Hi, we need a small unarmed reconnaissance drone for army and border patrols: a multirotor that hovers, carries a steerable camera and sends live video back. Plan on 4,000 a year. I want parts and assembly under $1,500 each, because some will be lost. Take-off mass is 4.5 kg at most, with full lift at least 1.8 times the weight for gusts. It should fly 33 minutes at an average draw of 450 W. The patrols' chargers are for 21.6 V packs with XT90 plugs, so use those, and let people change the battery without tools.

With the propellers turning it must fit in a 950 mm square and stand no more than 370 mm high. They land on rough grass, so keep 30 mm clear under everything but the feet and 60 mm under the camera. A bad landing can put 600 N up one leg. The propellers stay on in transport, but their blades must stow without tools. Whatever arms the motors must be at least 100 mm from any turning blade. Expect light rain and -10 to 40 °C.

The camera has to look from 15° above the horizon to straight down, and 130° to either side. We want 10 km of radio reach. The ground station is fixed: data on 915 MHz, video on 5.8 GHz, and a separate hand controller. How you build it and who makes the pieces is up to you.

---

**What 33 minutes and a bad landing ask for**

1. **Lift.** The mass limit asks for 4.5 × 9.81 × 1.8 = 79 N. Four rotors of 22 N give 88 N. I aim for 3.5 kg at take-off, but the parts add up to 4.0 kg (see the check).

2. **Energy.** 450 W for 0.55 h is 248 Wh. A 6S3P lithium-ion pack holds 21.6 V × 13.5 Ah = 292 Wh, so a flight uses 85% of it. Two cells in parallel would hold only 194 Wh. Four would add about 0.45 kg.

3. **Landing.** 600 N on 3.5 kg is about 17.5 g. I use that for everything that hangs on the frame.

**Four rotors around a tall battery**

4. **Four or six.** Six rotors in 950 mm could be about 310 mm across, with 0.45 m² of disc. Four of 381 mm have 0.46 m² and save two motors and two controllers. Four wins.

5. **Propeller size.** The square would allow 465 mm propellers, 485 mm apart. But the blades turn at battery height and would strike the pack's corners. At 381 mm on a 476 mm motor square, they clear it by about 35 mm.

6. **Drive.** Each propeller sits directly on a 370 rpm/V outrunner. At 22 N and 6,000 rpm, with 65% of ideal efficiency, it takes 300 W / 628 rad/s = 0.48 N·m. The motor gives 0.5 N·m at peak, a thin margin on an assumed efficiency, so full thrust must be proved on the bench. Hover at 3.5 kg takes about 0.19 N·m, against 0.3 N·m rated.

7. **Folding.** Each blade turns on a brass bush between PTFE washers. Wave washers hold it by friction, and spinning throws it straight. Folding arms would pack smaller, but would put a joint where stiffness is scarcest.

**A cheap body that does not screen its radios**

8. **Material.** Plates, ribs and boom are phenolic laminate. It costs far less than carbon, routes and saws without tooling, and does not conduct, so antenna rods can pass straight through their boom. The price is stiffness and strength, so arms and legs are carbon tube (see the check).

9. **Body.** Two 2 mm plates stand 28 mm apart, with walls between them. This makes a box beam and houses the electronics. A single plate would need to be much thicker.

10. **Arms.** The 25 × 23 mm carbon tubes are clamped at the root and held again 91 mm out. That cuts the free length from about 205 to 155 mm, worth up to 2.3 times the stiffness if the plates' ends did not give. A bonded sleeve guards the root against crushing. Just outside it, full thrust gives 22 N × 142 mm / 435 mm³ = 7 MPa, so in flight stiffness governs. A 600 N landing asks far more of the tube (see the check).

11. **Arm ends.** A die-cast aluminium mount above and a nylon leg socket below clamp the tube. Aluminium carries motor heat away and does not creep under the motor's screws. The socket's nylon lugs can, so the clamp's grip is to be tested after heat. Paint keeps the aluminium off the carbon, where rain would corrode it. The legs are 12 × 10 mm carbon tube.

**Antennas at the sides, camera in the middle**

12. **Reach.** I choose directional antennas for 10 km: a 5.8 GHz panel and a 915 MHz rod antenna, both facing forward. A whip under the tail serves the hand controller on any heading. Under the belly the panel would block the camera, so two ribs, 20 mm apart, carry it on the left and the rod antenna on the right.

13. **Balance.** The camera cage (0.225 kg, 110 mm ahead of the middle) and the panel unit (about 0.3 kg, 125 mm ahead) make 62 kg·mm. The 1.35 kg battery, 52 mm behind, makes 70 kg·mm. The ribs' load takes up most of the difference.

**A still picture on a shaking airframe**

14. **Isolation.** Hover turns the rotors at 62 Hz at 3.5 kg and 67 Hz at 4.0 kg. The cage hangs on four silicone balls of 1.5 N/mm: √(6,000 / 0.225) / 2π = 26 Hz. That passes 21% at 62 Hz, before damping. The flight controller on its steel tray, 42 g on four balls of 0.4 N/mm, sits at 31 Hz and passes 33%. Slack cords catch the cage if a ball pulls out.

15. **Pan and tilt.** Both axes are direct drive, without gear play. A 20 g camera head set 5 mm off balance asks 0.001 N·m; the tilt motor is rated at 0.005. For pan, 50 g at 20 mm radius, brought to 120°/s in 0.1 s, asks about 0.0004 N·m; that motor is rated at 0.03. Each motor has its own bearings, and a 684 bearing carries the camera's other side. Moulded stops end both travels.

**Wires and the arming button**

16. The power board feeds four 40 A speed controllers, plus 5 V and 12 V supplies with a fuse each. Four motors at 22 A draw 88 A and the electronics about 2 A, which leaves the 90 A plug no margin; its heating at full power is to be tested. Phase wires run inside the arms, where the sleeve and a nylon bush keep them off the carbon's edges. Leads from the rear to the front pass under the ribs through a 76 × 18 mm arch. The camera's leads go through a hollow trunnion and the hollow pan shaft. The compass sits between the ribs, over 100 mm from every motor lead. The arming button is under the belly.

**Making 4,000 a year**

- Plates, ribs, walls, cage faces: routed laminate. Inside corners at tabs and slots are relieved for the cutter.
- Arms, legs: roll-wrapped carbon tube, cut and drilled in jigs with diamond tools, under dust extraction.
- Arm sleeves, boom: sawn phenolic tube, drilled in jigs.
- Blades, clamps, sockets, end caps, antenna holders, gimbal pieces: moulded PA6-GF30, with draft. Clamps and sockets are cored to keep their walls even.
- Outdoor covers and the panel's case: moulded ASA. Machine screws that pass through it without a lock nut have a dry nylon patch, because liquid threadlocker cracks ASA.
- Motor mounts: die-cast A380, then tapped.
- Hub plates and caps: stamped aluminium. Cage sides: laser-cut and bent aluminium. Controller tray: laser-cut stainless steel.
- Arm stays, rib blocks, heat sink, antenna rods: sawn aluminium. Bushes and trunnion: turned.
- Feet and bumper: moulded EPDM. Battery pad: die-cut EPDM. Power board: four-layer FR4.
- Bought: motors, controllers, radios, camera module, battery, panel antenna, damper balls, bearings, fasteners.

**Build order and service**

1. Build each arm with its motor and leg.
2. Solder the speed controllers and battery socket to the power board, and lay this harness on the bottom plate.
3. Add the flight controller, whip, ribs with their radios, the panel and the camera cage.
4. Stand the walls in their slots. Lay in lower clamps, arms and upper clamps.
5. Bolt on the top plate, then fit propellers and battery.

The top plate is not bonded and lifts off for repairs. A hatch under the battery opens on the fuses.

**Check against the brief**

- **Cost, $1,500:** not costed; parts and assembly must be priced before release. Phenolic stock, moulded blades and gearless drives serve it; the carbon arms and legs cost more than phenolic ones.
- **Mass, 4.5 kg:** met as added up, at 4.0 kg; to be weighed.
- **Lift, 1.8 times:** met as calculated; 2.6 at 3.5 kg and 2.0 at 4.5 kg. Thrust is still to be measured, also on a nearly empty pack. The blades' necks still need a fatigue test.
- **33 minutes at 450 W:** missed, as estimated: by a little in time, by 100 W in draw. At 450 W the pack's energy is enough, though it gives less in frost. But at 4.0 kg the draw could rise to 450 × (4.0 / 3.5)^1.5 = 550 W, which empties the pack in 32 minutes. The draw, and the pack at -10 °C, are to be tested, and mass must come out until hover draws 450 W. Where to save about 0.5 kg has still to be worked out.
- **21.6 V, XT90, no tools:** met; two straps and a plug.
- **Size, 950 × 950 × 370 mm:** met; 857 × 857 × 329 mm.
- **Ground clearance, 30 mm and 60 mm:** met; 35 mm under the panel, 75 mm under the camera at its lowest.
- **600 N on a leg:** missed at the root clamps. The carbon tubes hold, as calculated: so stiff an arm gets little help from sleeve and stay, and may see 600 N × 205 mm / 435 mm³ = 283 MPa at the clamp's edge, against a rated 400 MPa. Phenolic tube breaks near 100 MPa, and even with that help would see 600 N × 142 mm / 435 mm³ = 196 MPa. The leg sees only 600 / 29.6 = 20 MPa at its pin holes. If the foot slides freely, its 190 mm free tube buckles only near 2,100 N at 60 GPa; phenolic, at 7 GPa, could buckle near 250 N. But the clamp grips only 29 mm of each arm, so 600 N × 205 mm = 123 N·m forces its halves apart with at least 123 N·m / 29 mm = 4.2 kN. That is 2.1 kN on each of the two bolts beside the arm, and their thin M3 nuts may strip near 1.9 kN. A longer grip, or stronger bolts and nuts, must be worked out, and the arms proved at 600 N in the clamps. The plates' ends, which share this load through the arm stays, and the ribs' low section over the cable arch are to be tested too. Carbon conducts, so the antennas must be tested beside it.
- **Stowing:** met; a blade swings 131° one way and 152° the other, with its partner straight. The arms stay out, so the case is large.
- **Arming distance, 100 mm:** met; 111 mm in plan from the button's edge.
- **Camera travel, 15° up, 90° down, 130° each way:** met; 20° up, 90° down and 150° each way, 5° short of the stops. The view is missed in part, as it is not clear all round: at level, the panel hides about 20° on the left, and each front leg about 3°. The whip stands astern, 165° from the nose as the camera sees it; beside the camera it would hide another 6° on the right. Would the patrols accept the panel's and the legs' gaps, given that a turn to fill them swings the antennas off the ground station?
- **10 km:** to be tested; neither antenna's gain is worked out, nor the rod antenna's match. A link budget for all three links must come first. The nose must face the ground station, and the camera cannot pan through the last 60° astern, so the crew must sometimes turn the aircraft.
- **Rain and temperature:** to be tested. The body is vented, and only drains and covers protect the electronics. The bare boards need a waterproof coating, which isn't specified yet.
- **Main weak spot:** the arms' root clamps, for the landing load. The arms' bending resonance should be about 180 Hz if clamps and stays both hold them firmly; with phenolic tube I estimate it near 60 Hz, almost at hover speed. But if the stays gave no help, it would fall to 180 / √2.3 = 119 Hz, and in hover at 3.5 kg the two blades of each rotor pass at 2 × 62 = 124 Hz. It must be measured before flight, and the stays' support stiffened if it lies near that.

The model below doesn't yet have the stronger root clamps or the saving in mass, and its panel and front legs stand in the camera's view. Please don't fly it until the clamps are strengthened, the carbon tubes tested in them and the arms' resonance measured, nor release it until it is priced, the patrols have accepted the gaps in the view and hover draws no more than 450 W.

design.py (build123d, millimetres) builds the pieces and their assembly, and ends with product, the parts list, where each made piece names the folder of its shop programs. Its other words: bodies: what moves as one, the first standing still; joins: how the copies of a body hold; joints: a tree, each at 0 in the pose drawn; after: joints that move first; holds_by: the pair that keeps a setting, or hand, or load; stops: copies that meet at the end of a range; cables: drawn only; order: each copy with the way it comes from, and how far; show: about six seconds of the product at work; in_place: wound, tied or threaded where it sits; yearly: how many are made in a year; spec: the ratings, loads, sizes and flows of such a product; drives: what moves each axis; tools: tool points with their payload; balances: it walks, flies, swims or balances. Part 1 of 4:

FILE: design.py
"""Unarmed camera quadcopter: tube frame, four folding propellers, a pan and tilt camera, a panel and a rod antenna. The nose is toward -y."""

import math
from functools import cache

from build123d import *


# ---------------------------------------------------------------- sizes
SPAN = 238  # from the centre to a motor, across and along
ARM_Z = 233  # the arms' axis above the ground
SWEEP = 15  # of the arms, away from the body's middle
ARM_REACH = SPAN / math.cos(math.radians(SWEEP))  # along an arm, from the centre plane to the motor
ROOT_Y = SPAN * (1 - math.tan(math.radians(SWEEP)))  # where the arms' axes cross the centre plane
DRAFT, FINE_DRAFT, CAST_DRAFT = 1, 0.6, 1.5
WALL = 2
COVER_WALL = 1.6
M3_CLEAR, M3_CORE, M3_SINK, M3_WASHER_T, WIDE_WASHER = 3.2, 2.5, 6.72, 0.5, (9, 0.8)
PILOT = {1.6: 1.3, 2.2: 1.8, 2.9: 2.4}  # for thread-forming screws

# Arms and legs: stock roll-wrapped tubes 25 x 23 and 12 x 10
ARM_D, ARM_BORE, ARM_IN, ARM_OUT = 25, 23, 12, 22  # the tube starts ARM_IN from the centre plane and ends ARM_OUT past the motor
ARM_L = round(ARM_REACH - ARM_IN + ARM_OUT, 1)
SLEEVE_D, SLEEVE_BORE, SLEEVE_L = 22.8, 21, 92  # in the arm's root, against crushing
SPACER_D, SPACER_HOLE = 6, 6.1  # a spacer bonded across arm and sleeve clocks them and takes the cross screw's load
STAY_AT = 91  # along the arm, from the centre plane
LEAD_AT, LEAD_HOLE = -16.5, 10.2  # where the phase wires enter the arm
LEAD_BUSH = (10, 8, 6)  # through the motor mount into that hole: keys the mount to the arm and keeps the wires off both edges
CAP_D, CAP_T, CAP_SPIGOT = 29, 3, 24
LEG_D, LEG_BORE, LEG_TOP = 12, 10, -15  # the tube reaches up into the keel
SOLE_T, LEG_PLUG_HEAD, LEG_PLUG_L = 3, 2, 9  # a plug in the tube's end spreads a landing over the whole sole
LEG_END = SOLE_T + LEG_PLUG_HEAD
LEG_L = ARM_Z + LEG_TOP - LEG_END
SOCKET_D, SOCKET_END, KEEL_TOP, KEEL_Z, KEEL = 15.4, -43, -8, -20, (28, 17.4)
PIN_D, PIN_Z = 2.5, -32
FOOT_D, FOOT_H, RUBBER_GRIP = 14.4, 22, 0.6  # rubber caps are that much tight on their tubes
SPLIT = 0.25  # half the gap that a clamp's screws draw across
MOUNT_IN, MOUNT_TOP, MOUNT_PLATE, MOUNT_D, SADDLE_R = -6, 15.5, 2.5, 44, 15
MOUNT_SHELL_R, MOUNT_HALF, MOUNT_WALLS_X = 14.3, 13.5, [(-6, -2.8), (3, 14.4)]  # the seat is narrow, so that air reaches the motor's windows
LUG_D, LUG_H = 7, 6
LUGS = [(x, y) for x in (-1.5, 17) for y in (-17.2, 17.2)]

# Motors: four M3 on a 25 circle, propeller seat with a 4 mm pilot and two M3 at 12
MOTOR_D, BELL_Z, BELL_TOP, SEAT_D, SEAT_Z, SHAFT_D = 47, 2, 19, 16, 24, 4
STATOR_D, STATOR_Z, STACK, SLOTS, POLES = 41, 5, 10, 24, 28
MOTOR_PCD, PROP_HOLE_X = 25, 6
MOTOR_HOLES = [(MOTOR_PCD / 2 * math.cos(math.radians(a)), MOTOR_PCD / 2 * math.sin(math.radians(a))) for a in (45, 135, 225, 315)]
BEARING_D, BEARING_W, MOTOR_BEARINGS_Z = 9, 4, (1.5, 12)  # size 684

# Folding propellers
PIVOT_X, HUB_W, HUB_WAIST, HUB_T, HUB_CAP_T, HUB_BORE, HUB_SLOT = 15.5, 14, 19, 2.5, 2, SHAFT_D + 0.03, 6
ROOT_D, ROOT_T, BUSH_D, WASHER_T = 13, 5.4, 5, 1
WAVE_T, WAVE_GAP = 0.5, 0.7  # a DIN 137 wave washer presses in a gap of 0.5 to 0.9; one on each side takes up 0.4 either way
BUSH_PLAY, BUSH_EDGE = 0.06, 0.2
BUSH_L = ROOT_T + 2 * (WASHER_T + WAVE_GAP)
HUB_Z = ARM_Z + MOUNT_TOP + SEAT_Z
BLADE_Z = HUB_T + BUSH_L / 2
EDGE_LAND, GATE_FLAT = 0.8, 0.2  # blunt blade edges, and a flat on the root for the gate
# Blade sections: from the pivot, leading edge, chord, pitch angle, height of the leading edge, thickness
BLADE = [(3, 4.8, 9.6, 0, 0, 4.8), (9, 5, 10.5, 4, 0.4, 4.7), (17, 6, 15, 15, 1.3, 4), (29, 8, 25, 19, 2, 3.2), (42, 10, 33, 20, 2.3, 3), (59, 10.5, 34, 17, 2, 2.8),
         (77, 10, 32, 14.5, 1.6, 2.5), (94, 9.5, 30, 12, 1.1, 2.3), (111, 8.5, 27, 10, 0.6, 2.1), (127, 7.5, 24, 8.5, 0.1, 1.9), (143, 6, 20, 7.5, -0.4, 1.7),
         (154, 4.5, 17, 7, -0.7, 1.5), (162, 3, 14, 6.5, -1.3, 1.4), (169, 0.5, 10.5, 6, -4.2, 1.3), (175, -2.5, 6, 6, -7.5, 1.2)]
AIRFOIL = [(0.04, 0.4), (0.14, 0.8), (0.32, 1), (0.55, 0.84), (0.8, 0.42)]  # share of the chord, share of the thickness
CAMBER, CAMBER_X = 0.055, (9, 42)  # share of the chord, and where it starts and is full; gives 22 N at 6,000 rpm
FOLD_AHEAD, FOLD_BACK = 152.4, 131.5  # to where a blade meets the other one, and the hub
# name, corner, hand (1 anticlockwise), the hub's angle, and the fold of its two blades
ROTORS = [("front right", -1, -1, 1, 0, (73, 4)), ("front left", 1, -1, -1, 70, (-70, -70)), ("rear left", 1, 1, 1, 0, (73, 0)), ("rear right", -1, 1, -1, 100, (80, 80))]

# Centre frame
PLATE_T, GAP = 2, 28
FLOOR_Z, ROOF_Z = ARM_Z - GAP / 2, ARM_Z + GAP / 2  # the plates' inner faces
BELLY_Z, DECK_Z = FLOOR_Z - PLATE_T, ROOF_Z + PLATE_T  # and their outer ones
NOSE_Y, BODY_X, BODY_Y = 205, 64, 138
WING = [(96, NOSE_Y), (104, 174), (BODY_X, BODY_Y)]
CLAMP_W, CLAMP_L = 80, 48
DUCT, DUCT_Y = (31, 10), 13
CLAMP_BOLTS = [(30.5, -25.5), (34.5, 8)]  # from where the arms' axes cross
CLAMP_PEG, PEG_D, PEG_H = (14, -26), 3, 1.6  # locate the clamp's halves in the plates
STAY_L, STAY_BACK, STAY_WEB, STAY_LUG, STAY_SCREW = 14, 24, 17.5, 5, 20.5
POSTS_Y, WALL_X, WALL_END = (52, 124), BODY_X - 5, 162
FRONT_TABS_Y, REAR_TABS_Y = (-152, -110), (-30, 52, 152)
POSTS = [(x, y) for x in (-53, 53) for y in POSTS_Y]
TRUSS, TRUSS_PITCH = (28, 18), 20  # the side walls' windows
VENT, VENT_PITCH = (36, 6), 16  # cooling slots, lengthwise so that the plates keep their strength
GROMMET_D, GROMMET_BORE, SMALL_GROMMET_D, SMALL_GROMMET_BORE = 12, 8, 8, 5  # the small ones are slit, and go round a lead whose plug has passed the hole
DECK_GROMMETS = [(-48, -90), (48, -90)]
HATCH = (62, 82)  # under the battery, over the power board's fuses and plugs

# Battery and electronics
PACK, PACK_Y, PACK_R, PAD_T = (110, 115, 76), 52, 8, 2
STRAP_W, STRAP_T, STRAPS_Y, STRAP_SLOT = 20, 1.5, (20, 84), (3, 22)
INLET_AT, INLET_CUT, INLET_HOLE_X, INLET_FLANGE = (0, 129), (22, 11.4), 16, 4  # XT90 panel socket
BUTTON_AT, BUTTON_D, BUTTON_DEPTH, BUTTON_TRAVEL = (44, 0), 12, 18, 1.5  # under the belly, over 120 from every blade
ESC, ESC_HOLE_Y = (22, 40, 10), 12
ESCS = [(26 * sx, 108 * sy) for _, sx, sy, *_ in ROTORS]
PILOT_Y, PILOT_SIZE, PILOT_PITCH = -14, 38, 30.5  # flight controller on the 30.5 mm stack pattern
PILOT_TRAY, PILOT_LIFT = (48, 48, 1.5), 3  # a steel tray makes the sprung mass 42 g
PILOT_BALL, PILOT_BALL_AT = (10, 8, 5), 18.5
BOARD, BOARD_Y, BOARD_LIFT, BOARD_R = (80, 60, 1.6), 50, 5, 3
BOARD_HOLES = [(x, y) for x in (-35, 35) for y in (-11, 11)]
ESC_PADS, BATTERY_PADS = ((22, 30), 24.5), (5.5, 23)  # x and y of the power board's wire pads
PILOT_PLUG_X, PAYLOAD_PLUG_X, BOARD_PLUG_Y, BOARD_PLUG_H, PLUG_PITCH = -11.3, 7.3, -24, 5.7, 2  # its two JST PH plugs
ESC_WIRE_HOLE, BATTERY_WIRE_HOLE = 2.2, 3.6  # for 14 and 10 AWG
ESC_WIRE_D, ESC_LANES, CLIP, CLIP_BASE, CLIPS_Y = 3.2, (29.5, 33.2), (10.4, 10, 6.1), 1.6, (-61, -16)  # the front pairs lie in clips on the floor
GNSS_Y, GNSS_D, GNSS_SIDE, GNSS_H, GNSS_SCREW_Y, GNSS_LEAD = -172, 62, 9, 12.5, 25, (10, -150.5)
RECEIVER_AT, RECEIVER = (-50, 146), (14, 22, 5)
WHIP_AT, WHIP_D, WHIP_L, SMA_D = (-73, 170), 10, 141, 6.35  # astern, out of the camera's view; SMA bulkhead 1/4-36
HOLDER, HOLDER_OFF, HOLDER_EAR, HOLDER_EAR_T, SMA_NUT = (21, 17, 30), 3, 14, 2.5, (8, 2.4)

# Cross member and side modules
RIB_Y, RIB_GAP, RIB_X, RIB_TOP = -73, 20, 200, 257  # the front rib's front face
RIB_BACK = RIB_Y + 2 * PLATE_T + RIB_GAP
RIB_MID = (RIB_Y + RIB_BACK) / 2
FIN = [(72, ROOF_Z), (100, 273), (109, 273), (109, RIB_TOP)]
TAB_X, TAB_W, TAB_PLAY, TAB_LEAD = 50, 12, 0.3, 0.8
BLOCK_T, BLOCK_THREAD = 6, 8  # a block between the ribs, over each pair of tabs, is bolted to both ribs and both plates
ARCH, ARCH_R = (76, 18), 4  # the cables' way under the ribs
LOBE_X, LOBE_Z = (119, 181), 192  # the ribs reach down behind the panel's neck
HIGH_Z, LOW_Z, LOBE_HOLE_Z = 248, 225, 198  # the ribs' rows of holes
HANGER_X, COVER_SCREWS, RADIO_SCREWS_X, POD_SCREWS_X = 190, [(138, HIGH_Z), (175, LOW_Z)], (156, 175), (125, 157)
CARRIER_BOLTS = [(x, z) for z in (LOW_Z, LOBE_HOLE_Z) for x in (POD_SCREWS_X[0], COVER_SCREWS[1][0])]
RIB_HOLES = [(TAB_X, ARM_Z), (HANGER_X, HIGH_Z), (HANGER_X, LOW_Z), *COVER_SCREWS, *[(x, HIGH_Z) for x in RADIO_SCREWS_X], *[(x, LOW_Z) for x in POD_SCREWS_X]]
RIB_SPACERS = [*[(-x, z) for x, z in COVER_SCREWS], *[(x, HIGH_Z) for x in (COVER_SCREWS[0][0], RADIO_SCREWS_X[1], HANGER_X)], *CARRIER_BOLTS]
COVER_AT, COVER, COVER_R = (-155, 238), (84, 38, 16), 4
RADIO_AT, RADIO, SINK_AT, SINK = (-165, 242.5), (40, 23, 12), (-167, 245.5), (17, 16, 11)
RADIO_SOCKET = (-180.5, 249)  # SMA, with the angled plug of the rod antenna's lead
PLUG_Z, PLUG_X, PLUG, FILTER_X, FILTER = 250, -104, (18, 7, 7), 111, (44, 11, 7)
POD_AT, POD, POD_R, POD_BOARD_T, POD_NOTCH_X = (-sum(POD_SCREWS_X) / 2, 212.5), (54, 38, RIB_GAP / 2), 6, 1.6, 13
FERRITE_AT, FERRITE, FERRITE_BORE = (-146, RIB_MID, 186.5), (9, 13), 2.6
COMPASS_AT, COMPASS = (150, 226), (18, 14, 1.6)  # between the ribs, over 100 from every motor lead
HANGER_W, HANGER_MID, BOOM_X, BOOM_Z = 18, -189, -193, 146
COAX_CLIP_AT, COAX_CLIP_REACH, COAX_CLIP_BAND = (-188, 166.5), 9.5, (10, 1.2)  # a P clip on the hanger: its screw, and from there to the lead
COAX_D = 2.5
COAX_CLIP_Z = COAX_D / 2 + COAX_CLIP_BAND[1]
BOOM_D, BOOM_BORE, BOOM_Y, ROD_D, ROD_HOLE = 8, 6, (-238, 78), 2.5, 2.6
RODS = {"Reflector rod": (156, [70]), "Driven rod": (150, [-5]), "Long director": (138, [-95]), "Middle director": (116, [-145]), "Short director": (100, [-190, -220])}  # length, places
BUMPER, BUMPER_DROP = (12, 18, 13), 2
FEED_X, FEED, FEED_TOP = -217, (18, 9, 10), 7  # a gamma match; the driven rod is half a wave long in the 915 MHz band
FEED_RETURN_X, FEED_SCREW_L = -200.5, 4  # its return clamp beside the boom, and the screws that bite the rod

# Panel antenna; its pieces are measured from the middle of its face
PANEL_AT, TRAY, TRAY_UP, TRAY_H = (152, -132, 116.5), (172, 169), 3, 7
FACE, FACE_T, COPPER_T, TRACE_W, CLUSTER = 163, 1, 0.1, 2, 45
FACE_HOLE = 3  # under the screws' heads: room for the moulded tray's scatter and for its shrinking in the cold
REFLECTOR, REFLECTOR_T, TRAY_BODY, FEED_END = 150, 0.4, 162.4, -6
FEED_HOLE = 20  # in the tray: passes the lead's angled SMA plug
FEED_PIN, FEED_LAND, FEED_BEAD = 1.2, 3.5, 0.6  # the socket's pin, its land in the copper and the solder on it
LID_T, LID_SCREW = 1.5, (-1.5, 93.5)
FACE_SCREWS = [*[(sx * x, sy * y) for x, y in ((78, 78), (45, 78), (78, 45)) for sx in (-1, 1) for sy in (-1, 1)], *[(x, 0) for x in (-66, -22, 22, 66)], *[(0, y) for y in (-68, -39, 39, 68)]]
CASE_AT, CASE, NECK_AT, NECK = (-27, 33), (130, 103, 20), (-2.5, 95), (67, 47, RIB_Y - PANEL_AT[1] - LID_T)
CASE_R, NECK_FLOOR, CASE_SCREWS = 5, 2.4, [(x, y) for x in (-64, 24) for y in (-8, 62)]
CASE_RIB, CASE_RIB_AT = (2, 96), (29.9, 36)  # carries the neck's side wall on down the case; water passes under its end
VIDEO_AT, VIDEO, VIDEO_HOLE_X, CASE_NOTCH_X = (-27, 30), (66, 36, 11), 27, -56
COOLER, COOLER_HOLE_X, COOLER_FINS, COOLER_PITCH, COOLER_FIN = (86, 48, 2.2), 38.5, 8, 9, (1.4, 14)  # the radio's heat sink, behind the case: 35 K at 5 W in still air

# Cage and gimbal
CAM_Y, CAM_Z = -110, 90  # the pan and tilt axes
CAGE_W, CAGE_D, CAGE_TOP, CAGE_END = 84, 48, 213, 149  # its depth between the faces
SIDE_T, SIDE_R, SIDE_FLANGE, SIDE_RELIEF, EAR_L, EAR_R = 1.5, 1.5, 9, 2, 15, 3
DAMPER, DAMPER_X, DAMPER_Y = (13, 10, 6), 50, 13  # damper balls: across, high, neck; four of 1.5 N/mm give 26 Hz under the cage
BALL_LIP = 1.4
CAGE_SCREW_X, CAGE_SCREWS_Z = 36, (156, 195)
WINDOW_X, WINDOW_W, WINDOWS_Z = 24.5, 13, [(158, 183), (188, 209)]
SPINE_W, SPINE_EYE, SPINE_WINDOWS_Z = 26, 11, [(156, 165), (168.5, 186), (190, 209)]
ENCODER, ENCODER_Z, ENCODER_HOLE_X, ENCODER_SOCKET = (32, CAGE_D, 22), 199, 9.7, (10, 3, 11)
LAMP, LAMPS_X, LAMP_Z = (2, 1), (-4.2, 0, 4.2), 193
TUB_W, TUB_Z, TUB_H = 65, 118, 36
TUB_SCREWS = [(-22, 32), (22, 32), (0, 13)]  # above the housing's underside
TUB_DRAIN_D, TUB_DRAIN_AT = 5, (21, 13.5)  # one toward each corner of the floor, for what blows in through the cage
CONTROL, CONTROL_Z, CONTROL_HOLES = (59, 32, 1.6), 27, [(27, 10), (-27, -10)]
CONTROL_SOCKETS, CONTROL_SOCKET_H = [(0, 9), (13, 9)], 3  # on its top: for the head, and for the pan motor
PAN_D, PAN_SHAFT, PAN_BORE, PAN_FLAT, PAN_PCD = 29, 10, 5.5, 4.4, 24
PAN_HOLES = [(PAN_PCD / 2 * math.cos(math.radians(a)), PAN_PCD / 2 * math.sin(math.radians(a))) for a in (45, 135, 225, 315)]
HEAD_W, HEAD_HALF, HEAD_R, SHELL_WALL, LENS_D, SENSOR = 25, 11, 5, 1.5, 8, (14, 8)
HEAD_SEAM, HEAD_SCREWS, SENSOR_PAD, PAD_SQUEEZE = -4.5, [(9.2, 5.8), (-9.2, -5.8)], (8, 2), 0.65
SEAT_PLAY = 0.15  # of moulded seats on shafts and bearings
POD_D, POD_IN, POD_OUT, YOKE_BACK, YOKE_WEB, YOKE_TAIL, YOKE_ROOF = 18.5, 12.9, 23.5, 20, 2.5, 6.5, 15
NECK_D, YOKE_HUB_D, YOKE_HUB_Z, YOKE_TOP = 14, 18, 21.3, 27.5
SET_SCREW_Z, SET_SCREW_L, SET_BOSS, SET_BOSS_Y, PAN_END_Z = 23, 8, (7, 5.6), 11, 19.8
DOG_D, DOG_L = 2, 1.5  # the set screw's point stands in a cross hole of the pan shaft, and carries the yoke
POD_LEAN, POD_SCREW_Y, POD_COVER_T, POD_LEAD_Z = 9, 13, 1.5, 3.7
TILT_D, TILT_HOLE_Z, TILT_FLAT, SHAFT_END, SEAT_X, SEAT_HOLE = 14.5, 4.5, 1.5, 8, 14, 7.2
TRUNNION_D, TRUNNION_BORE, TRUNNION_HEAD, TRUNNION_L, TRUNNION_EDGE = SHAFT_D - 0.04, 2.5, (5.4, 0.6), SEAT_X + BEARING_W - SHAFT_END, 0.3
TILT_RANGE, PAN_RANGE = (-25, 95), (-155, 155)  # from stop to stop; the controller keeps 5 degrees short
PAN_LUG, PAN_SLOT_R = (6.1, 8.5, 2), 9.1  # start, end and height of the yoke's lug, which runs in a slot of the housing's floor
STOP_R, STOP_D, UP_STOP_X, DOWN_STOP_X, LEDGE = 15.8, 2.4, -9.6, 4.8, (3.6, 2.5, 3)  # two pegs on the camera's back meet a ledge and the roof of the yoke

ON_BASE = (Align.CENTER, Align.CENTER, Align.MIN)
HANGING = (Align.CENTER, Align.CENTER, Align.MAX)


# ---------------------------------------------------------------- features that many pieces share
def level(z):
    return Plane.XY.offset(z)


def drafted(sketch, start, end, draft=DRAFT):
    """The sketch carried from one height to another, narrowing on the way."""
    with BuildPart() as prism:
        with BuildSketch(level(start)):
            add(sketch)
        if draft:
            with BuildSketch(level(end)):
                add(sketch)
                offset(amount=-abs(end - start) * math.tan(math.radians(draft)))
            loft(ruled=True)
        else:
            extrude(amount=end - start)
    return prism.part


def oblong(w, h, r, at=(0, 0)):
    with BuildSketch() as outline:
        with Locations(at):
            RectangleRounded(w, h, r)
    return outline.sketch


def bosses(places, d, start, end, draft=DRAFT):
    """Round bosses or cored holes, d across at their start."""
    with BuildPart() as cones:
        for x, y in places:
            with BuildSketch(Plane((x, y, 0), (1, 0, 0), (0, -1, 0))):
                tip = d / 2 - abs(end - start) * math.tan(math.radians(draft))
                with BuildLine():
                    Polyline((0, start), (d / 2, start), (tip, end), (0, end), close=True)
                make_face()
            revolve(axis=Axis((x, y, 0), (0, 0, 1)))
    return cones.part


def holes(places, d, start, end):
    return bosses(places, d, start, end, 0)


def turned(*profile):
    """A body of revolution about z, from (radius, z) corners."""
    with BuildPart() as body:
        with BuildSketch(Plane.XZ):
            with BuildLine():
                Polyline(*profile, close=True)
            make_face()
        revolve(axis=Axis.Z)
    return body.part


def tube(d, bore, length):
    return turned((bore / 2, 0), (d / 2, 0), (d / 2, length), (bore / 2, length))


def stroke(points, width):
    """A line of that width through the points, with round ends."""
    with BuildSketch() as line:
        for a, b in zip(points, points[1:]):
            SlotCenterPoint(((a[0] + b[0]) / 2, (a[1] + b[1]) / 2), b, width)
    return line.sketch


def mirrored(points):
    return [(sx * x, y) for x, y in points for sx in (-1, 1)]


def grid(x, y, at=(0, 0)):
    return [(at[0] + sx * x, at[1] + sy * y) for sx in (-1, 1) for sy in (-1, 1)]


def within(origin, points):
    return [(x - origin[0], y - origin[1]) for x, y in points]


# ---------------------------------------------------------------- where things stand
UP, DOWN, FRONT, BACK = Rot(0, 0, 0), Rot(180, 0, 0), Rot(90, 0, 0), Rot(-90, 0, 0)  # the way a piece's own z points
PLUS_X, MINUS_X = Rot(0, 90, 0), Rot(0, -90, 0)
ARMS = [Pos(sx * SPAN, sy * SPAN, ARM_Z) * Rot(0, 0, 90 - sx * (90 - sy * SWEEP)) for _, sx, sy, *_ in ROTORS]  # x outward along the arm
FACING = [Rot(0, 0, 90 + 90 * sx * sy) for _, sx, sy, *_ in ROTORS]  # turns an arm's y toward the body
STAYS = [arm * Pos(STAY_AT - ARM_REACH, 0, 0) * turn for arm, turn in zip(ARMS, FACING)]
MOTORS = [arm * Pos(0, 0, MOUNT_TOP) for arm in ARMS]
HUBS = [Pos(sx * SPAN, sy * SPAN, HUB_Z) * Rot(0, 0, angle) for _, sx, sy, _, angle, _ in ROTORS]
PIVOTS = [hub * Rot(0, 0, end) * Pos(PIVOT_X, 0, 0) for hub in HUBS for end in (0, 180)]
FOLDS = [(hand, fold) for *_, hand, _, folds in ROTORS for fold in folds]
BLADES = [pivot * Pos(0, 0, BLADE_Z) * Rot(0, 0, fold) for pivot, (_, fold) in zip(PIVOTS, FOLDS)]
ROOT_BOLTS = [(x, sy * (ROOT_Y - y)) for sy in (-1, 1) for x, y in mirrored(CLAMP_BOLTS)]
STAY_SCREWS = [tuple((stay * Pos(0, STAY_SCREW, 0)).position)[:2] for stay in STAYS]
ESC_SCREWS = [(x, y + side * ESC_HOLE_Y) for x, y in ESCS for side in (-1, 1)]
PILOT_HOLES = grid(PILOT_PITCH / 2, PILOT_PITCH / 2)
PILOT_BALLS = [(-PILOT_BALL_AT, 0), (PILOT_BALL_AT, 0), (0, -PILOT_BALL_AT), (0, PILOT_BALL_AT)]
PILOT_BOLTS, PILOT_MOUNTS = ([(x, PILOT_Y + y) for x, y in places] for places in (PILOT_HOLES, PILOT_BALLS))
CLAMP_PEGS = [(x, sy * (ROOT_Y - y)) for sy in (-1, 1) for x, y in mirrored([CLAMP_PEG])]
BLOCKS = mirrored([(TAB_X, RIB_MID)])
BELLY_GROMMET = (0, RIB_MID)
VIDEO_SCREWS, COOLER_SCREWS = ([(VIDEO_AT[0] + side * x, VIDEO_AT[1]) for side in (-1, 1)] for x in (VIDEO_HOLE_X, COOLER_HOLE_X))
BOARD_BOLTS = [(x, BOARD_Y + y) for x, y in BOARD_HOLES]
DAMPERS = grid(DAMPER_X, DAMPER_Y, (0, CAM_Y))
HOLDER_BOLTS = [(WHIP_AT[0] + HOLDER_OFF, WHIP_AT[1] + side * HOLDER_EAR) for side in (-1, 1)]
GNSS_SCREWS = [(0, GNSS_Y + side * GNSS_SCREW_Y) for side in (-1, 1)]
INLET_SCREWS = [(INLET_AT[0] + side * INLET_HOLE_X, INLET_AT[1]) for side in (-1, 1)]
RIB_SLOTS = mirrored([(TAB_X, RIB_Y + PLATE_T / 2), (TAB_X, RIB_BACK - PLATE_T / 2)])
PANEL = Pos(*PANEL_AT) * FRONT
CARRIER = PANEL * Pos(0, 0, -LID_T)
GIMBAL = Pos(0, CAM_Y, CAM_Z)
EAR_Z = BELLY_Z - DAMPER[1]
BOARD_Z = FLOOR_Z + BOARD_LIFT
PILOT_TRAY_Z = FLOOR_Z + PILOT_BALL[1]
PILOT_Z = PILOT_TRAY_Z + PILOT_TRAY[2] + PILOT_LIFT
PAN_Z = TUB_Z + WALL
SENSOR_PAD_Z = PAD_SQUEEZE - SENSOR_PAD[1] - 2


# ---------------------------------------------------------------- centre frame
def tab_slot():
    """Relieved at its four corners, so that a square tab goes in."""
    long, wide = TAB_W + TAB_PLAY, PLATE_T + TAB_PLAY
    with BuildSketch() as slot:
        Rectangle(long - 2, wide)
        with GridLocations(long - 2, 1, 2, 1):
            SlotOverall(wide + 2, 2, rotation=90)
    return slot.sketch


def plate_outline():
    """What the top and the bottom plate share."""
    half = [(x, -y) for x, y in WING] + WING[::-1]
    with BuildSketch() as plate:
        Polygon(*half, *[(-x, -y) for x, y in half], align=None)
        fillet(plate.vertices().filter_by(lambda v: abs(v.X) > BODY_X + 1), 8)
        fillet(plate.vertices().filter_by(lambda v: abs(v.X) < BODY_X + 1), 40)
        with Locations(*ROOT_BOLTS, *CLAMP_PEGS, *STAY_SCREWS, *POSTS, *BLOCKS):
            Circle(M3_CLEAR / 2, mode=Mode.SUBTRACT)
        with Locations(*mirrored([(WALL_X, y) for y in FRONT_TABS_Y + REAR_TABS_Y])):
            add(tab_slot(), rotation=90, mode=Mode.SUBTRACT)
        with Locations(*grid(61, 194)):  # lightening over the arms
            SlotOverall(28, 9, mode=Mode.SUBTRACT)
    return plate.sketch


def make_bottom_plate():
    with BuildPart() as plate:
        with BuildSketch():
            add(plate_outline())
            with Locations(*RIB_SLOTS):
                add(tab_slot(), mode=Mode.SUBTRACT)
            for places, d in (([*ESC_SCREWS, *BOARD_BOLTS, *HOLDER_BOLTS], M3_CLEAR), (PILOT_MOUNTS, PILOT_BALL[2]), (DAMPERS, DAMPER[2]),
                              ([BELLY_GROMMET], GROMMET_D), ([WHIP_AT], SMALL_GROMMET_D), ([BUTTON_AT], BUTTON_D + 0.2)):
                with Locations(*places):
                    Circle(d / 2, mode=Mode.SUBTRACT)
            with Locations(*mirrored([(VENT_PITCH, RIB_MID), (VENT_PITCH, BOARD_Y)]), *[(0, y) for y in (CAM_Y, BOARD_Y, ESCS[-1][1])]):
                SlotOverall(*VENT, rotation=90, mode=Mode.SUBTRACT)
        extrude(amount=PLATE_T)
    return plate.part


def make_top_plate():
    with BuildPart() as plate:
        with BuildSketch():
            add(plate_outline())
            with Locations(*GNSS_SCREWS, *INLET_SCREWS):
                Circle(M3_CLEAR / 2, mode=Mode.SUBTRACT)
            with Locations(*DECK_GROMMETS):
                Circle(GROMMET_D / 2, mode=Mode.SUBTRACT)
            with Locations(GNSS_LEAD):
                Circle(SMALL_GROMMET_D / 2, mode=Mode.SUBTRACT)
            add(oblong(*HATCH, 8, (0, PACK_Y)), mode=Mode.SUBTRACT)
            with Locations(*mirrored([(PACK[0] / 2 + STRAP_T / 2, y) for y in STRAPS_Y])):
                SlotOverall(STRAP_SLOT[1], STRAP_SLOT[0], rotation=90, mode=Mode.SUBTRACT)
            add(oblong(*INLET_CUT, 2, INLET_AT), mode=Mode.SUBTRACT)
            with Locations(*[(x, ESCS[0][1]) for x in (-VENT_PITCH, 0, VENT_PITCH)]):
                SlotOverall(*VENT, rotation=90, mode=Mode.SUBTRACT)
        extrude(amount=PLATE_T)
    return plate.part


def tab(x, z, way):
    """The corners of a tab that stands in a plate, with a lead-in."""
    half = [(TAB_W / 2, 0), (TAB_W / 2, PLATE_T - TAB_LEAD), (TAB_W / 2 - TAB_LEAD, PLATE_T)]
    return [(x + side * along, z + way * up) for side in (-1, 1) for along, up in half[::-side]]


def reliefs(tabs, levels=(FLOOR_Z, ROOF_Z)):
    """Beside each tab, so that its shoulders seat."""
    with BuildSketch() as rounds:
        with Locations(*[(x + side * (TAB_W / 2 + 1), z) for x in tabs for side in (-1, 1) for z in levels]):
            Circle(1)
    return rounds.sketch


def make_wall(start, end, tabs):
    """Makes a box beam of the two plates. x runs along the aircraft, y is the height above the ground."""
    (w, h), count = TRUSS, int((end - start - TRUSS[0] - 10) / TRUSS_PITCH) + 1
    with BuildSketch() as window:
        Polygon((-w / 2, -h / 2), (w / 2, -h / 2), (0, h / 2), align=None)
        fillet(window.vertices(), 2)
    with BuildPart() as wall:
        with BuildSketch():
            Polygon((start, FLOOR_Z), *[p for x in tabs for p in tab(x, FLOOR_Z, -1)], (end, FLOOR_Z), (end, ROOF_Z), *[p for x in tabs for p in tab(x, ROOF_Z, 1)][::-1], (start, ROOF_Z), align=None)
            add(reliefs(tabs), mode=Mode.SUBTRACT)
            with Locations(*[Pos((start + end) / 2 + (k - (count - 1) / 2) * TRUSS_PITCH, ARM_Z) * Rot(0, 0, 180 * k) for k in range(count)]):
                add(window.sketch, mode=Mode.SUBTRACT)
        extrude(amount=PLATE_T)
    return wall.part


def make_front_wall():
    return make_wall(-WALL_END, RIB_Y - 0.2, FRONT_TABS_Y)


def make_rear_wall():
    return make_wall(RIB_BACK + 0.2, WALL_END, REAR_TABS_Y)


def make_cross_rib():
    """Carries the side modules; its tabs stand in the bottom plate. Drawn upright, y as the height above the ground."""
    root, end = tab(TAB_X, FLOOR_Z, -1), [(RIB_X, FLOOR_Z), (RIB_X, RIB_TOP), *FIN[::-1]]
    lobe = [(LOBE_X[0], FLOOR_Z), (LOBE_X[0], LOBE_Z), (LOBE_X[1], LOBE_Z), (LOBE_X[1], FLOOR_Z)]
    with BuildPart() as rib:
        with BuildSketch() as outline:
            Polygon(*root, *lobe, *end, *[(-x, z) for x, z in (root + end)[::-1]], align=None)
            fillet(outline.vertices().filter_by(lambda v: abs(v.X) > FIN[0][0] - 1), 2)
            add(reliefs((-TAB_X, TAB_X), [FLOOR_Z]), mode=Mode.SUBTRACT)
            with Locations(*mirrored(RIB_HOLES), *CARRIER_BOLTS[2:]):
                Circle(M3_CLEAR / 2, mode=Mode.SUBTRACT)
            add(oblong(ARCH[0], 2 * ARCH[1], ARCH_R, (0, FLOOR_Z)), mode=Mode.SUBTRACT)
            add(oblong(34, 16, 4, (sum(LOBE_X) / 2, LOBE_Z + 15)), mode=Mode.SUBTRACT)  # lightening
            with Locations(*mirrored([(152, 237)])):
                SlotOverall(58, 6, mode=Mode.SUBTRACT)
        extrude(amount=PLATE_T)
    return rib.part


def make_rib_block():
    """Clamped between the ribs by a bolt, and between the plates by a screw in each end."""
    with BuildPart() as block:
        Box(BLOCK_T, RIB_GAP, GAP, align=ON_BASE)
        add([holes([(0, 0)], 3, 0, BLOCK_THREAD), holes([(0, 0)], 3, GAP, GAP - BLOCK_THREAD)], mode=Mode.SUBTRACT)
        add(holes([(0, 0)], M3_CORE, 0, GAP), mode=Mode.SUBTRACT)
        with Locations(Pos(0, 0, GAP / 2) * FRONT):
            Cylinder(M3_CLEAR / 2, RIB_GAP, mode=Mode.SUBTRACT)
    return block.part


def along_arms(d, start):
    """Two rounds along the arms' axes, from their crossing outward."""
    with BuildPart() as rounds:
        for angle in (-SWEEP, 180 + SWEEP):
            with Locations(Rot(0, 0, angle) * Pos(start, 0, 0) * PLUS_X):
                Cylinder(d / 2, CLAMP_W, align=ON_BASE)
    return rounds.part


def clamp_passages():
    """The arms' seats, and the duct in which the phase wires turn into the body."""
    return [along_arms(ARM_D, ARM_IN - 0.3), drafted(oblong(DUCT[0], CLAMP_L, 2, (0, DUCT_Y)), 0, DUCT[1])]


def make_root_clamp():
    """Half of the block that grips two arms; four make the frame's ends. The plate lies on its top."""
    top, mid = GAP / 2, (0, ROOT_Y - NOSE_Y + CLAMP_L / 2)
    with BuildPart() as coring:
        add(drafted(oblong(CLAMP_W - 2 * WALL - 0.5, CLAMP_L - 2 * WALL - 0.5, 1.5, mid), top, SPLIT + WALL))
        add(along_arms(ARM_D + 2 * WALL + 0.4, 0), mode=Mode.SUBTRACT)
        add(drafted(oblong(DUCT[0] + 2 * WALL, CLAMP_L + 2 * WALL, 4, (0, DUCT_Y)), SPLIT, DUCT[1] + WALL), mode=Mode.SUBTRACT)
        for x, y in mirrored(CLAMP_BOLTS):
            reach = (x + math.copysign(2, x), y) if y > 0 else (x, y - 2)
            add(drafted(oblong(*((12, 8) if y > 0 else (8, 12)), 3.5, reach), SPLIT, top), mode=Mode.SUBTRACT)
        for x, y in mirrored([CLAMP_PEG]):  # ribs under the pegs
            add(drafted(oblong(PEG_D + 1, 8, 1.5, (x, y - 1.8)), SPLIT, top), mode=Mode.SUBTRACT)
    with BuildPart() as clamp:
        add(drafted(oblong(CLAMP_W, CLAMP_L, 3, mid), SPLIT, top))
        add(coring.part, mode=Mode.SUBTRACT)
        add(clamp_passages(), mode=Mode.SUBTRACT)
        add(bosses(mirrored(CLAMP_BOLTS), M3_CLEAR + 0.3, top, 0, FINE_DRAFT), mode=Mode.SUBTRACT)
        add(bosses(mirrored([CLAMP_PEG]), PEG_D, top, top + PEG_H, 10))
    return clamp.part


def stay_section():
    """Across the arm: x from the tube's axis toward the body, y upward."""
    half = [(10, 7), (STAY_WEB - 4, 7), (STAY_WEB - 4, GAP / 2), (STAY_BACK, GAP / 2), (STAY_BACK, GAP / 2 - STAY_LUG), (STAY_WEB, GAP / 2 - STAY_LUG)]
    with BuildSketch() as section:
        Polygon(*[(x, -y) for x, y in half], *half[::-1], align=None)
        Circle(ARM_D / 2, mode=Mode.SUBTRACT)
        fillet(section.vertices().filter_by(lambda v: v.X > ARM_D / 2), 0.8)
        Rectangle(ARM_D, SPACER_D + 0.4, mode=Mode.SUBTRACT)  # a flat seat for the arm's spacer
    return section.sketch


def make_arm_stay():
    """Second support of an arm, between the plates' wings; its screw keeps the tube from turning."""
    with BuildPart() as stay:
        with BuildSketch(Plane.YZ):
            add(stay_section())
        extrude(amount=STAY_L / 2, both=True)
        with Locations((0, STAY_SCREW, 0)):
            Cylinder(1.5, GAP, mode=Mode.SUBTRACT)
        with Locations(BACK):
            Cylinder(1.5, STAY_BACK, align=ON_BASE, mode=Mode.SUBTRACT)
    return stay.part


def make_battery_pad():
    with BuildPart() as pad:
        with BuildSketch():
            RectangleRounded(PACK[0] - 12, PACK[1] - 7, 6)
            RectangleRounded(66, 86, 6, mode=Mode.SUBTRACT)
        extrude(amount=PAD_T)
    return pad.part


def make_receiver_cover():
    """The disc over the satellite receiver."""
    def dome(r, side, top):
        with BuildPart() as body:
            with BuildSketch(Plane.XZ) as half:
                with BuildLine():
                    rim = (r - side * math.tan(math.radians(2 * DRAFT)), side)
                    Polyline((0, top), (0, 0), (r, 0), rim)
                    TangentArc((0, top), rim, tangent=(1, 0))
                make_face()
                fillet(half.vertices().sort_by_distance((*rim, 0))[0], r - GNSS_D / 2 + 2.5)
            revolve(axis=Axis.Z)
        return body.part
    places = within((0, GNSS_Y), GNSS_SCREWS)
    with BuildPart() as cover:
        add(dome(GNSS_D / 2, GNSS_SIDE, GNSS_H))
        add(dome(GNSS_D / 2 - COVER_WALL, GNSS_SIDE - COVER_WALL, GNSS_H - COVER_WALL), mode=Mode.SUBTRACT)
        add(bosses(places, 6, GNSS_SIDE + 0.3, 0))
        add(bosses(places, PILOT[2.9], 0, GNSS_SIDE - 0.7, FINE_DRAFT), mode=Mode.SUBTRACT)
    return cover.part


def make_power_board():
    with BuildPart() as board:
        with BuildSketch():
            RectangleRounded(*BOARD[:2], BOARD_R)
            with Locations(*BOARD_HOLES):
                Circle(M3_CLEAR / 2, mode=Mode.SUBTRACT)
            with Locations(*[at for x in ESC_PADS[0] for at in grid(x, ESC_PADS[1])]):
                Circle(ESC_WIRE_HOLE / 2, mode=Mode.SUBTRACT)
            with Locations(*mirrored([BATTERY_PADS])):
                Circle(BATTERY_WIRE_HOLE / 2, mode=Mode.SUBTRACT)
        extrude(amount=BOARD[2])
    return board.part


def make_controller_tray():
    with BuildPart() as tray:
        with BuildSketch():
            RectangleRounded(*PILOT_TRAY[:2], 5)
            with Locations(*PILOT_HOLES):
                Circle(M3_CLEAR / 2, mode=Mode.SUBTRACT)
            with Locations(*PILOT_BALLS):
                Circle(PILOT_BALL[2] / 2, mode=Mode.SUBTRACT)
        extrude(amount=PILOT_TRAY[2])
    return tray.part


def make_whip_holder():
    """Hangs under the bottom plate; the whip's axis is z."""
    w, h, deep = HOLDER
    ears = within(WHIP_AT, HOLDER_BOLTS)
    with BuildPart() as holder:
        with BuildSketch():
            with Locations((HOLDER_OFF, 0)):
                SlotCenterToCenter(2 * HOLDER_EAR, 10, rotation=90)
        extrude(amount=-HOLDER_EAR_T)
        add(drafted(oblong(w, h, 3, (HOLDER_OFF, 0)), 0, -deep))
        add(drafted(oblong(7.4, 2.6, 1, (HOLDER_OFF + 6, 0)), -deep, -deep - 6))  # guard for the whip's root
        add(drafted(oblong(w - 3.6, h - 3.6, 1.4, (HOLDER_OFF, 0)), 0, WALL - deep), mode=Mode.SUBTRACT)
        for side in (-1, 1):  # ribs hold the nut by its flats while the whip is screwed in
            add(drafted(oblong(5, 3, 0.4, (0, side * (SMA_NUT[0] / 2 + 1.6))), WALL - deep, WALL - deep + SMA_NUT[1] + 0.6, 2 * DRAFT))
        add(holes([(0, 0)], SMA_D + 0.15, 0, -deep), mode=Mode.SUBTRACT)
        add(holes(ears, M3_CLEAR, 0, -HOLDER_EAR_T), mode=Mode.SUBTRACT)
    return holder.part


# ---------------------------------------------------------------- arms and legs
def make_arm():
    """Along x from its root."""
    with BuildPart() as arm:
        with BuildSketch(Plane.YZ):
            Circle(ARM_D / 2)
            Circle(ARM_BORE / 2, mode=Mode.SUBTRACT)
        extrude(amount=ARM_L)
        with Locations(Pos(STAY_AT - ARM_IN, 0, 0) * FRONT):
            Cylinder(SPACER_HOLE / 2, ARM_D + 2, mode=Mode.SUBTRACT)
        with Locations((ARM_REACH - ARM_IN + LEAD_AT, 0, 0)):
            Cylinder(LEAD_HOLE / 2, ARM_D, align=ON_BASE, mode=Mode.SUBTRACT)
    return arm.part


def make_arm_sleeve():
    with BuildPart() as sleeve:
        with BuildSketch(Plane.YZ):
            Circle(SLEEVE_D / 2)
            Circle(SLEEVE_BORE / 2, mode=Mode.SUBTRACT)
        extrude(amount=SLEEVE_L)
        with Locations(Pos(STAY_AT - ARM_IN, 0, 0) * FRONT):
            Cylinder(SPACER_HOLE / 2, ARM_D, mode=Mode.SUBTRACT)
    return sleeve.part


def make_end_cap():
    """Closes an arm; its spigot backs the tube under the motor mount."""
    r, s = CAP_D / 2, SLEEVE_D / 2
    with BuildPart() as cap:
        add(turned((0, CAP_T - 1.2), (r - 3.2, CAP_T - 1.2), (r - 2.4, CAP_T), (r - 0.9, CAP_T), (r - 0.1, CAP_T - 0.8), (r, 0), (s, 0), (s - 0.22, 0.6 - CAP_SPIGOT), (s - 0.7, -CAP_SPIGOT),
                   (s - 1.7, -CAP_SPIGOT), (s - 2, -0.8), (s - 2.6, -0.2), (0, -0.2)))
    return cap.part


def mount_underside():
    """What is open below the motor mount: the arm's seat, the room under the tongue, and the pockets of two screw heads."""
    under = MOUNT_TOP - MOUNT_PLATE
    with BuildPart() as room:
        with Locations(PLUS_X):
            Cylinder(ARM_D / 2, 60)
        add(drafted(oblong(20, 2 * MOUNT_HALF + 1.6, 1, (MOUNT_IN - 9.3, 0)), 0, under, CAST_DRAFT))
        add(bosses([p for p in MOTOR_HOLES if p[0] > 0], 7.4, 0, under, 2 * CAST_DRAFT))
    return room.part


def make_motor_mount(drilled=True):
    """Upper half of the clamp at an arm's end. The motor stands on two cross walls and a tongue. x runs outward along the arm."""
    under, mid, long = MOUNT_TOP - MOUNT_PLATE, (MOUNT_IN + ARM_OUT) / 2, ARM_OUT - MOUNT_IN
    half = [(MOUNT_IN + 1.5, MOUNT_HALF - 0.6), (-MOTOR_PCD / 2, MOUNT_HALF - 0.6), (-MOTOR_D / 2, 4.5)]
    with BuildPart() as saddle:
        with Locations(PLUS_X):
            Cylinder(MOUNT_SHELL_R, 60)
        add(drafted(oblong(long, 2 * MOUNT_SHELL_R + 6, 1, (mid, 0)), SPLIT, MOUNT_TOP, CAST_DRAFT), mode=Mode.INTERSECT)
    with BuildSketch() as tongue:
        Polygon(*half, *[(x, -y) for x, y in half[::-1]], align=None)
        fillet(tongue.vertices().filter_by(lambda v: v.X < MOUNT_IN), 3)
    with BuildPart() as mount:
        add(saddle.part)
        add(drafted(oblong(long, 2 * LUGS[1][1] + LUG_D + 0.6, LUG_D / 2, (mid, 0)), SPLIT, SPLIT + MOUNT_PLATE, CAST_DRAFT))
        add(bosses(LUGS, LUG_D, SPLIT + MOUNT_PLATE, SPLIT + LUG_H, CAST_DRAFT))
        for start, end in MOUNT_WALLS_X:
            add(drafted(oblong(end - start, 2 * MOUNT_HALF + 1, 1, ((start + end) / 2, 0)), SPLIT, MOUNT_TOP, CAST_DRAFT))
        add(mount_underside(), mode=Mode.SUBTRACT)
        add(drafted(tongue.sketch, under, MOUNT_TOP, CAST_DRAFT))
        add(bosses([(LEAD_AT, 0)], LEAD_BUSH[0] + 0.35, MOUNT_TOP, under, 2 * CAST_DRAFT), mode=Mode.SUBTRACT)
        add(bosses(MOTOR_HOLES, M3_CLEAR + 0.3, MOUNT_TOP, under, 2 * CAST_DRAFT), mode=Mode.SUBTRACT)
        if drilled:
            add(holes(LUGS, 3, SPLIT, SPLIT + LUG_H), mode=Mode.SUBTRACT)
    return mount.part


def make_leg_socket():
    """Lower half of the clamp at an arm's end, with the socket for the leg."""
    mid, long, flange = (MOUNT_IN + ARM_OUT) / 2, ARM_OUT - MOUNT_IN, -SPLIT - MOUNT_PLATE
    with BuildPart() as saddle:
        with Locations(PLUS_X):
            Cylinder(SADDLE_R, 60)
        add(drafted(oblong(long - 0.2, 2 * SADDLE_R + 6, 1, (mid, 0)), -SPLIT, -SADDLE_R - 1), mode=Mode.INTERSECT)
    with BuildSketch() as pockets:  # the socket's wall runs on between them, up to the saddle
        RectangleRounded(KEEL[0] - 2 * WALL - 0.4, KEEL[1] - 2 * WALL - 0.4, 1.2)
        Circle(LEG_D / 2 + WALL, mode=Mode.SUBTRACT)
        fillet([v for v in pockets.vertices() if abs(v.X) < LEG_D / 2], 0.8)
    with BuildPart() as socket:
        add(saddle.part)
        with BuildSketch(level(-SPLIT)):
            with Locations((mid, 0)):
                RectangleRounded(long, 2 * LUGS[1][1] + LUG_D + 0.6, LUG_D / 2)
        extrude(amount=-MOUNT_PLATE)
        add(bosses(LUGS, LUG_D - 0.4, flange, -SPLIT - LUG_H))
        add(drafted(oblong(*KEEL, 3), KEEL_TOP, KEEL_Z))
        add(bosses([(0, 0)], SOCKET_D + 0.4, KEEL_Z, SOCKET_END, FINE_DRAFT))
        with Locations(PLUS_X):
            Cylinder(ARM_D / 2, 60, mode=Mode.SUBTRACT)
        add([drafted(pocket, KEEL_TOP, KEEL_Z + WALL) for pocket in pockets.faces()], mode=Mode.SUBTRACT)  # cores the keel
        add(bosses([(0, 0)], LEG_D + 0.8, SOCKET_END, LEG_TOP, FINE_DRAFT), mode=Mode.SUBTRACT)
        add(turned((0, SOCKET_END), (LEG_D / 2 + 0.7, SOCKET_END), (0, SOCKET_END + LEG_D / 2 + 0.7)), mode=Mode.SUBTRACT)  # lead-in
        add(holes(LUGS, M3_CLEAR + 0.2, 0, -SPLIT - LUG_H), mode=Mode.SUBTRACT)
        with Locations(Pos(0, 0, PIN_Z) * FRONT):
            Cylinder(PIN_D / 2, 2 * SOCKET_D, mode=Mode.SUBTRACT)
    return socket.part


def make_leg():
    with BuildPart() as leg:
        add(tube(LEG_D, LEG_BORE, LEG_L))
        with Locations(Pos(0, 0, ARM_Z + PIN_Z - LEG_END) * FRONT):
            Cylinder(PIN_D / 2, 2 * LEG_D, mode=Mode.SUBTRACT)
    return leg.part


def make_foot():
    r, bore = FOOT_D / 2, (LEG_D - RUBBER_GRIP) / 2
    with BuildPart() as foot:
        add(turned((0, 0), (r - 0.4, 0), (r, FOOT_H), (bore + 0.5, FOOT_H), (bore, FOOT_H - 1), (bore, SOLE_T), (0, SOLE_T)))
        fillet(foot.edges().filter_by(GeomType.CIRCLE).sort_by(Axis.Z)[0], 2)
    return foot.part


# ---------------------------------------------------------------- propellers
def hub_outline():
    with BuildSketch() as outline:
        SlotCenterToCenter(2 * PIVOT_X, HUB_W)
        Circle(HUB_WAIST / 2)
        fillet(outline.vertices().filter_by(lambda v: 1 < abs(v.X) < PIVOT_X - 1), 6)
    return outline.sketch


def make_hub_plate():
    with BuildPart() as plate:
        extrude(hub_outline(), amount=HUB_T)
        with Locations((0, 0, HUB_T)):
            Hole(HUB_BORE / 2)
        with Locations((-PIVOT_X, 0, HUB_T), (PIVOT_X, 0, HUB_T)):
            Hole(M3_CLEAR / 2)
        with Locations((-PROP_HOLE_X, 0, HUB_T), (PROP_HOLE_X, 0, HUB_T)):
            CounterSinkHole(M3_CLEAR / 2, M3_SINK / 2, counter_sink_angle=90)
    return plate.part


def make_hub_cap():
    with BuildPart() as cap:
        with BuildSketch():
            SlotCenterToCenter(2 * PIVOT_X, HUB_W)
            with Locations((-PIVOT_X, 0), (PIVOT_X, 0)):
                Circle(M3_CLEAR / 2, mode=Mode.SUBTRACT)
            SlotCenterToCenter(2 * PROP_HOLE_X, HUB_SLOT, mode=Mode.SUBTRACT)  # a key reaches the hub's screws through it
        extrude(amount=HUB_CAP_T)
    return cap.part


def make_blade_bush():
    r, bore, edge = (BUSH_D - BUSH_PLAY) / 2, M3_CLEAR / 2, BUSH_EDGE
    with BuildPart() as bush:
        add(turned((bore, 0), (r, 0), (r, BUSH_L - edge), (r - edge, BUSH_L), (bore, BUSH_L)))
    return bush.part

def blade_rows(count=36):
    """The blade's sections at even steps, on fair curves through the listed ones."""
    rates = [[(v - u) / (b[0] - a[0]) for u, v in zip(a, b)] for a, b in zip(BLADE, BLADE[1:])]
    slopes = [rates[0], *([2 * p * q / (p + q) if p * q > 0 else 0 for p, q in zip(a, b)] for a, b in zip(rates, rates[1:])), rates[-1]]
    rows = []
    for i in range(count):
        x = BLADE[0][0] + (BLADE[-1][0] - BLADE[0][0]) * i / (count - 1)
        k = sum(row[0] <= x for row in BLADE[1:-1])
        step = BLADE[k + 1][0] - BLADE[k][0]
        t = (x - BLADE[k][0]) / step
        rows.append([a + (b - a) * t * t * (3 - 2 * t) + step * t * (1 - t) * (p * (1 - t) - q * t) for a, b, p, q in zip(BLADE[k], BLADE[k + 1], slopes[k], slopes[k + 1])])
    return rows


def chord_line(row, hand, y):
    """The height of a blade section's chord at y."""
    _, lead, _, pitch, high, _ = row
    return high + (hand * y - lead) * math.tan(math.radians(pitch))


def mean_point(row, hand, share):
    """y and z of a blade section's cambered mean line, that share of the chord behind the leading edge."""
    x, lead, chord, *_ = row
    y, grown = hand * (lead - share * chord), min(max((x - CAMBER_X[0]) / (CAMBER_X[1] - CAMBER_X[0]), 0), 1)
    return y, chord_line(row, hand, y) + CAMBER * grown * chord * 4 * share * (1 - share)


def make_blade(hand):
    """Along x from its pivot; hand 1 leads with its +y edge."""
    with BuildPart() as blade:
        for row in blade_rows():
            x, *_, thick = row
            mean = [(*mean_point(row, hand, share), (EDGE_LAND + t * (thick - EDGE_LAND)) / 2) for share, t in [(0, 0), *AIRFOIL, (1, 0)]]
            upper, lower = ([(y, z + way * half) for y, z, half in mean] for way in (1, -1))
            with BuildSketch(Plane.YZ.offset(x)):
                with BuildLine():
                    Spline(*upper)
                    Line(upper[-1], lower[-1])
                    Spline(*lower[::-1])
                    Line(lower[0], upper[0])
                make_face()
        loft()
        Cylinder(ROOT_D / 2, ROOT_T)
        Cylinder(BUSH_D / 2 + 0.05, ROOT_T, mode=Mode.SUBTRACT)
        with Locations((GATE_FLAT - ROOT_D / 2, 0, 0)):
            Box(1, ROOT_D, ROOT_T, align=(Align.MAX, Align.CENTER, Align.CENTER), mode=Mode.SUBTRACT)
    return blade.part


def make_anticlockwise_blade():
    return make_blade(1)


def make_clockwise_blade():
    return make_blade(-1)


# ---------------------------------------------------------------- side modules
def shell(size, r, at=(0, 0), way=1, wall=COVER_WALL):
    """A drafted cover that is open at z = 0, and the room in it."""
    w, h, deep = size
    with BuildPart() as outer:
        add(drafted(oblong(w, h, r, at), 0, way * deep))
        fillet(outer.faces().sort_by(Axis.Z)[-1 if way > 0 else 0].edges(), wall + 0.4)
    with BuildPart() as room:
        add(drafted(oblong(w - 2 * wall, h - 2 * wall, r - wall, at), 0, way * (deep - wall)))
        fillet(room.faces().sort_by(Axis.Z)[-1 if way > 0 else 0].edges(), 0.4)
    return outer.part, room.part


def notch(at, size, deep):
    """A cable's way through the rim of a cover that is open at z = 0."""
    return drafted(oblong(*size, 1, at), 0, deep, 5)


def make_radio_cover():
    outer, room = shell(COVER, COVER_R)
    screws, deep = within(COVER_AT, [(-x, z) for x, z in COVER_SCREWS]), COVER[2]
    with BuildPart() as cover:
        add(outer)
        add(room, mode=Mode.SUBTRACT)
        add(bosses(screws, 6.6, deep - 0.5, 0))
        add(drafted(oblong(4, 4, 0.4, (screws[1][0], 2.8 - COVER[1] / 2)), deep - 1, 0, FINE_DRAFT))  # ties a boss to the wall
        add(bosses(screws, M3_CLEAR + 0.35, 0, deep, FINE_DRAFT), mode=Mode.SUBTRACT)
        add(drafted(oblong(SINK[0] + 0.8, SINK[1] + 0.8, 1, within(COVER_AT, [SINK_AT])[0]), deep - 3, deep, 0), mode=Mode.SUBTRACT)
        socket_x, socket_y = within(COVER_AT, [RADIO_SOCKET])[0]
        add(drafted(oblong(SMA_D + 5, SMA_D + 1, 1, (socket_x + 2, socket_y)), deep - 3, deep, 0), mode=Mode.SUBTRACT)
        add(notch((COVER[0] / 2, PLUG_Z - COVER_AT[1]), (8, 4), 5.5), mode=Mode.SUBTRACT)
        add(notch((-28, -COVER[1] / 2), (3.4, 8), 5), mode=Mode.SUBTRACT)
    return cover.part


def make_modem_shell():
    """Two of them, face to face, pinch the modem's board."""
    outer, room = shell(POD, POD_R)
    bolts = within(POD_AT, [(-x, LOW_Z) for x in POD_SCREWS_X])
    with BuildPart() as half:
        add(outer)
        add(room, mode=Mode.SUBTRACT)
        add(bosses(bolts, 6.6, POD[2] - 0.5, POD_BOARD_T / 2))
        add(bosses(bolts, M3_CLEAR + 0.2, 0, POD[2], FINE_DRAFT), mode=Mode.SUBTRACT)
        for x in (-POD_NOTCH_X, POD_NOTCH_X):  # one for the lead, one to drain
            add(notch((x, -POD[1] / 2), (3, 8), 1.3), mode=Mode.SUBTRACT)
    return half.part


def make_boom_hanger():
    """A channel between the ribs that carries the rod antenna; the boom's axis is z."""
    low, high, x = -5, RIB_TOP - BOOM_Z, HANGER_MID - BOOM_X
    at, bolts = (x, (low + high) / 2), within((BOOM_X, BOOM_Z), [(-HANGER_X, HIGH_Z), (-HANGER_X, LOW_Z)])
    clip = within((BOOM_X, BOOM_Z), [COAX_CLIP_AT])
    with BuildPart() as room:
        add(drafted(oblong(HANGER_W - 2 * WALL, high - low - 2 * WALL, 2, at), 0, RIB_GAP - WALL, FINE_DRAFT))
        add(bosses([(0, 0)], BOOM_D + 2 * WALL + 0.2, RIB_GAP, 0, FINE_DRAFT), mode=Mode.SUBTRACT)
    with BuildPart() as hanger:
        add(drafted(oblong(HANGER_W, high - low, 4, at), 0, RIB_GAP, FINE_DRAFT))
        add(bosses([(0, 0)], BOOM_D + 2 * WALL + 0.6, 0, RIB_GAP, FINE_DRAFT))
        add(room.part, mode=Mode.SUBTRACT)
        add(bosses(bolts, 7, RIB_GAP, 0, FINE_DRAFT))
        add(bosses(clip, 6.4, RIB_GAP - 1, RIB_GAP - 9.5, FINE_DRAFT))
        add(bosses(clip, PILOT[2.9] + 0.05, RIB_GAP, RIB_GAP - 7.8, FINE_DRAFT), mode=Mode.SUBTRACT)
        for y in (28, 54):  # stiffeners
            add(drafted(oblong(HANGER_W - WALL, 1.8, 0.3, (x, y)), RIB_GAP - 1, 6, FINE_DRAFT))
        add(bosses([(0, 0)], BOOM_D + 0.65, 0, RIB_GAP, FINE_DRAFT), mode=Mode.SUBTRACT)
        add(bosses(bolts, M3_CLEAR + 0.4, 0, RIB_GAP, FINE_DRAFT), mode=Mode.SUBTRACT)
    return hanger.part


def make_boom():
    """Along z from its rear end."""
    with BuildPart() as boom:
        add(tube(BOOM_D, BOOM_BORE, BOOM_Y[1] - BOOM_Y[0]))
        with Locations(*[Pos(0, 0, BOOM_Y[1] - y) * PLUS_X for _, places in RODS.values() for y in places]):
            Cylinder(ROD_HOLE / 2, 2 * BOOM_D, mode=Mode.SUBTRACT)
    return boom.part


def make_rod(name):
    with BuildPart() as rod:
        Cylinder(ROD_D / 2, RODS[name][0])
    return rod.part


def make_reflector_rod():
    return make_rod("Reflector rod")


def make_driven_rod():
    return make_rod("Driven rod")


def make_long_director():
    return make_rod("Long director")


def make_middle_director():
    return make_rod("Middle director")


def make_short_director():
    return make_rod("Short director")


def make_boom_bumper():
    w, h, long = BUMPER
    with BuildPart() as bumper:
        add(drafted(oblong(w, h, 5, (0, -BUMPER_DROP)), 0, long))
        fillet(bumper.faces().sort_by(Axis.Z)[-1].edges(), 2.5)
        add(holes([(0, 0)], BOOM_D - RUBBER_GRIP, 0, long - 3), mode=Mode.SUBTRACT)
    return bumper.part
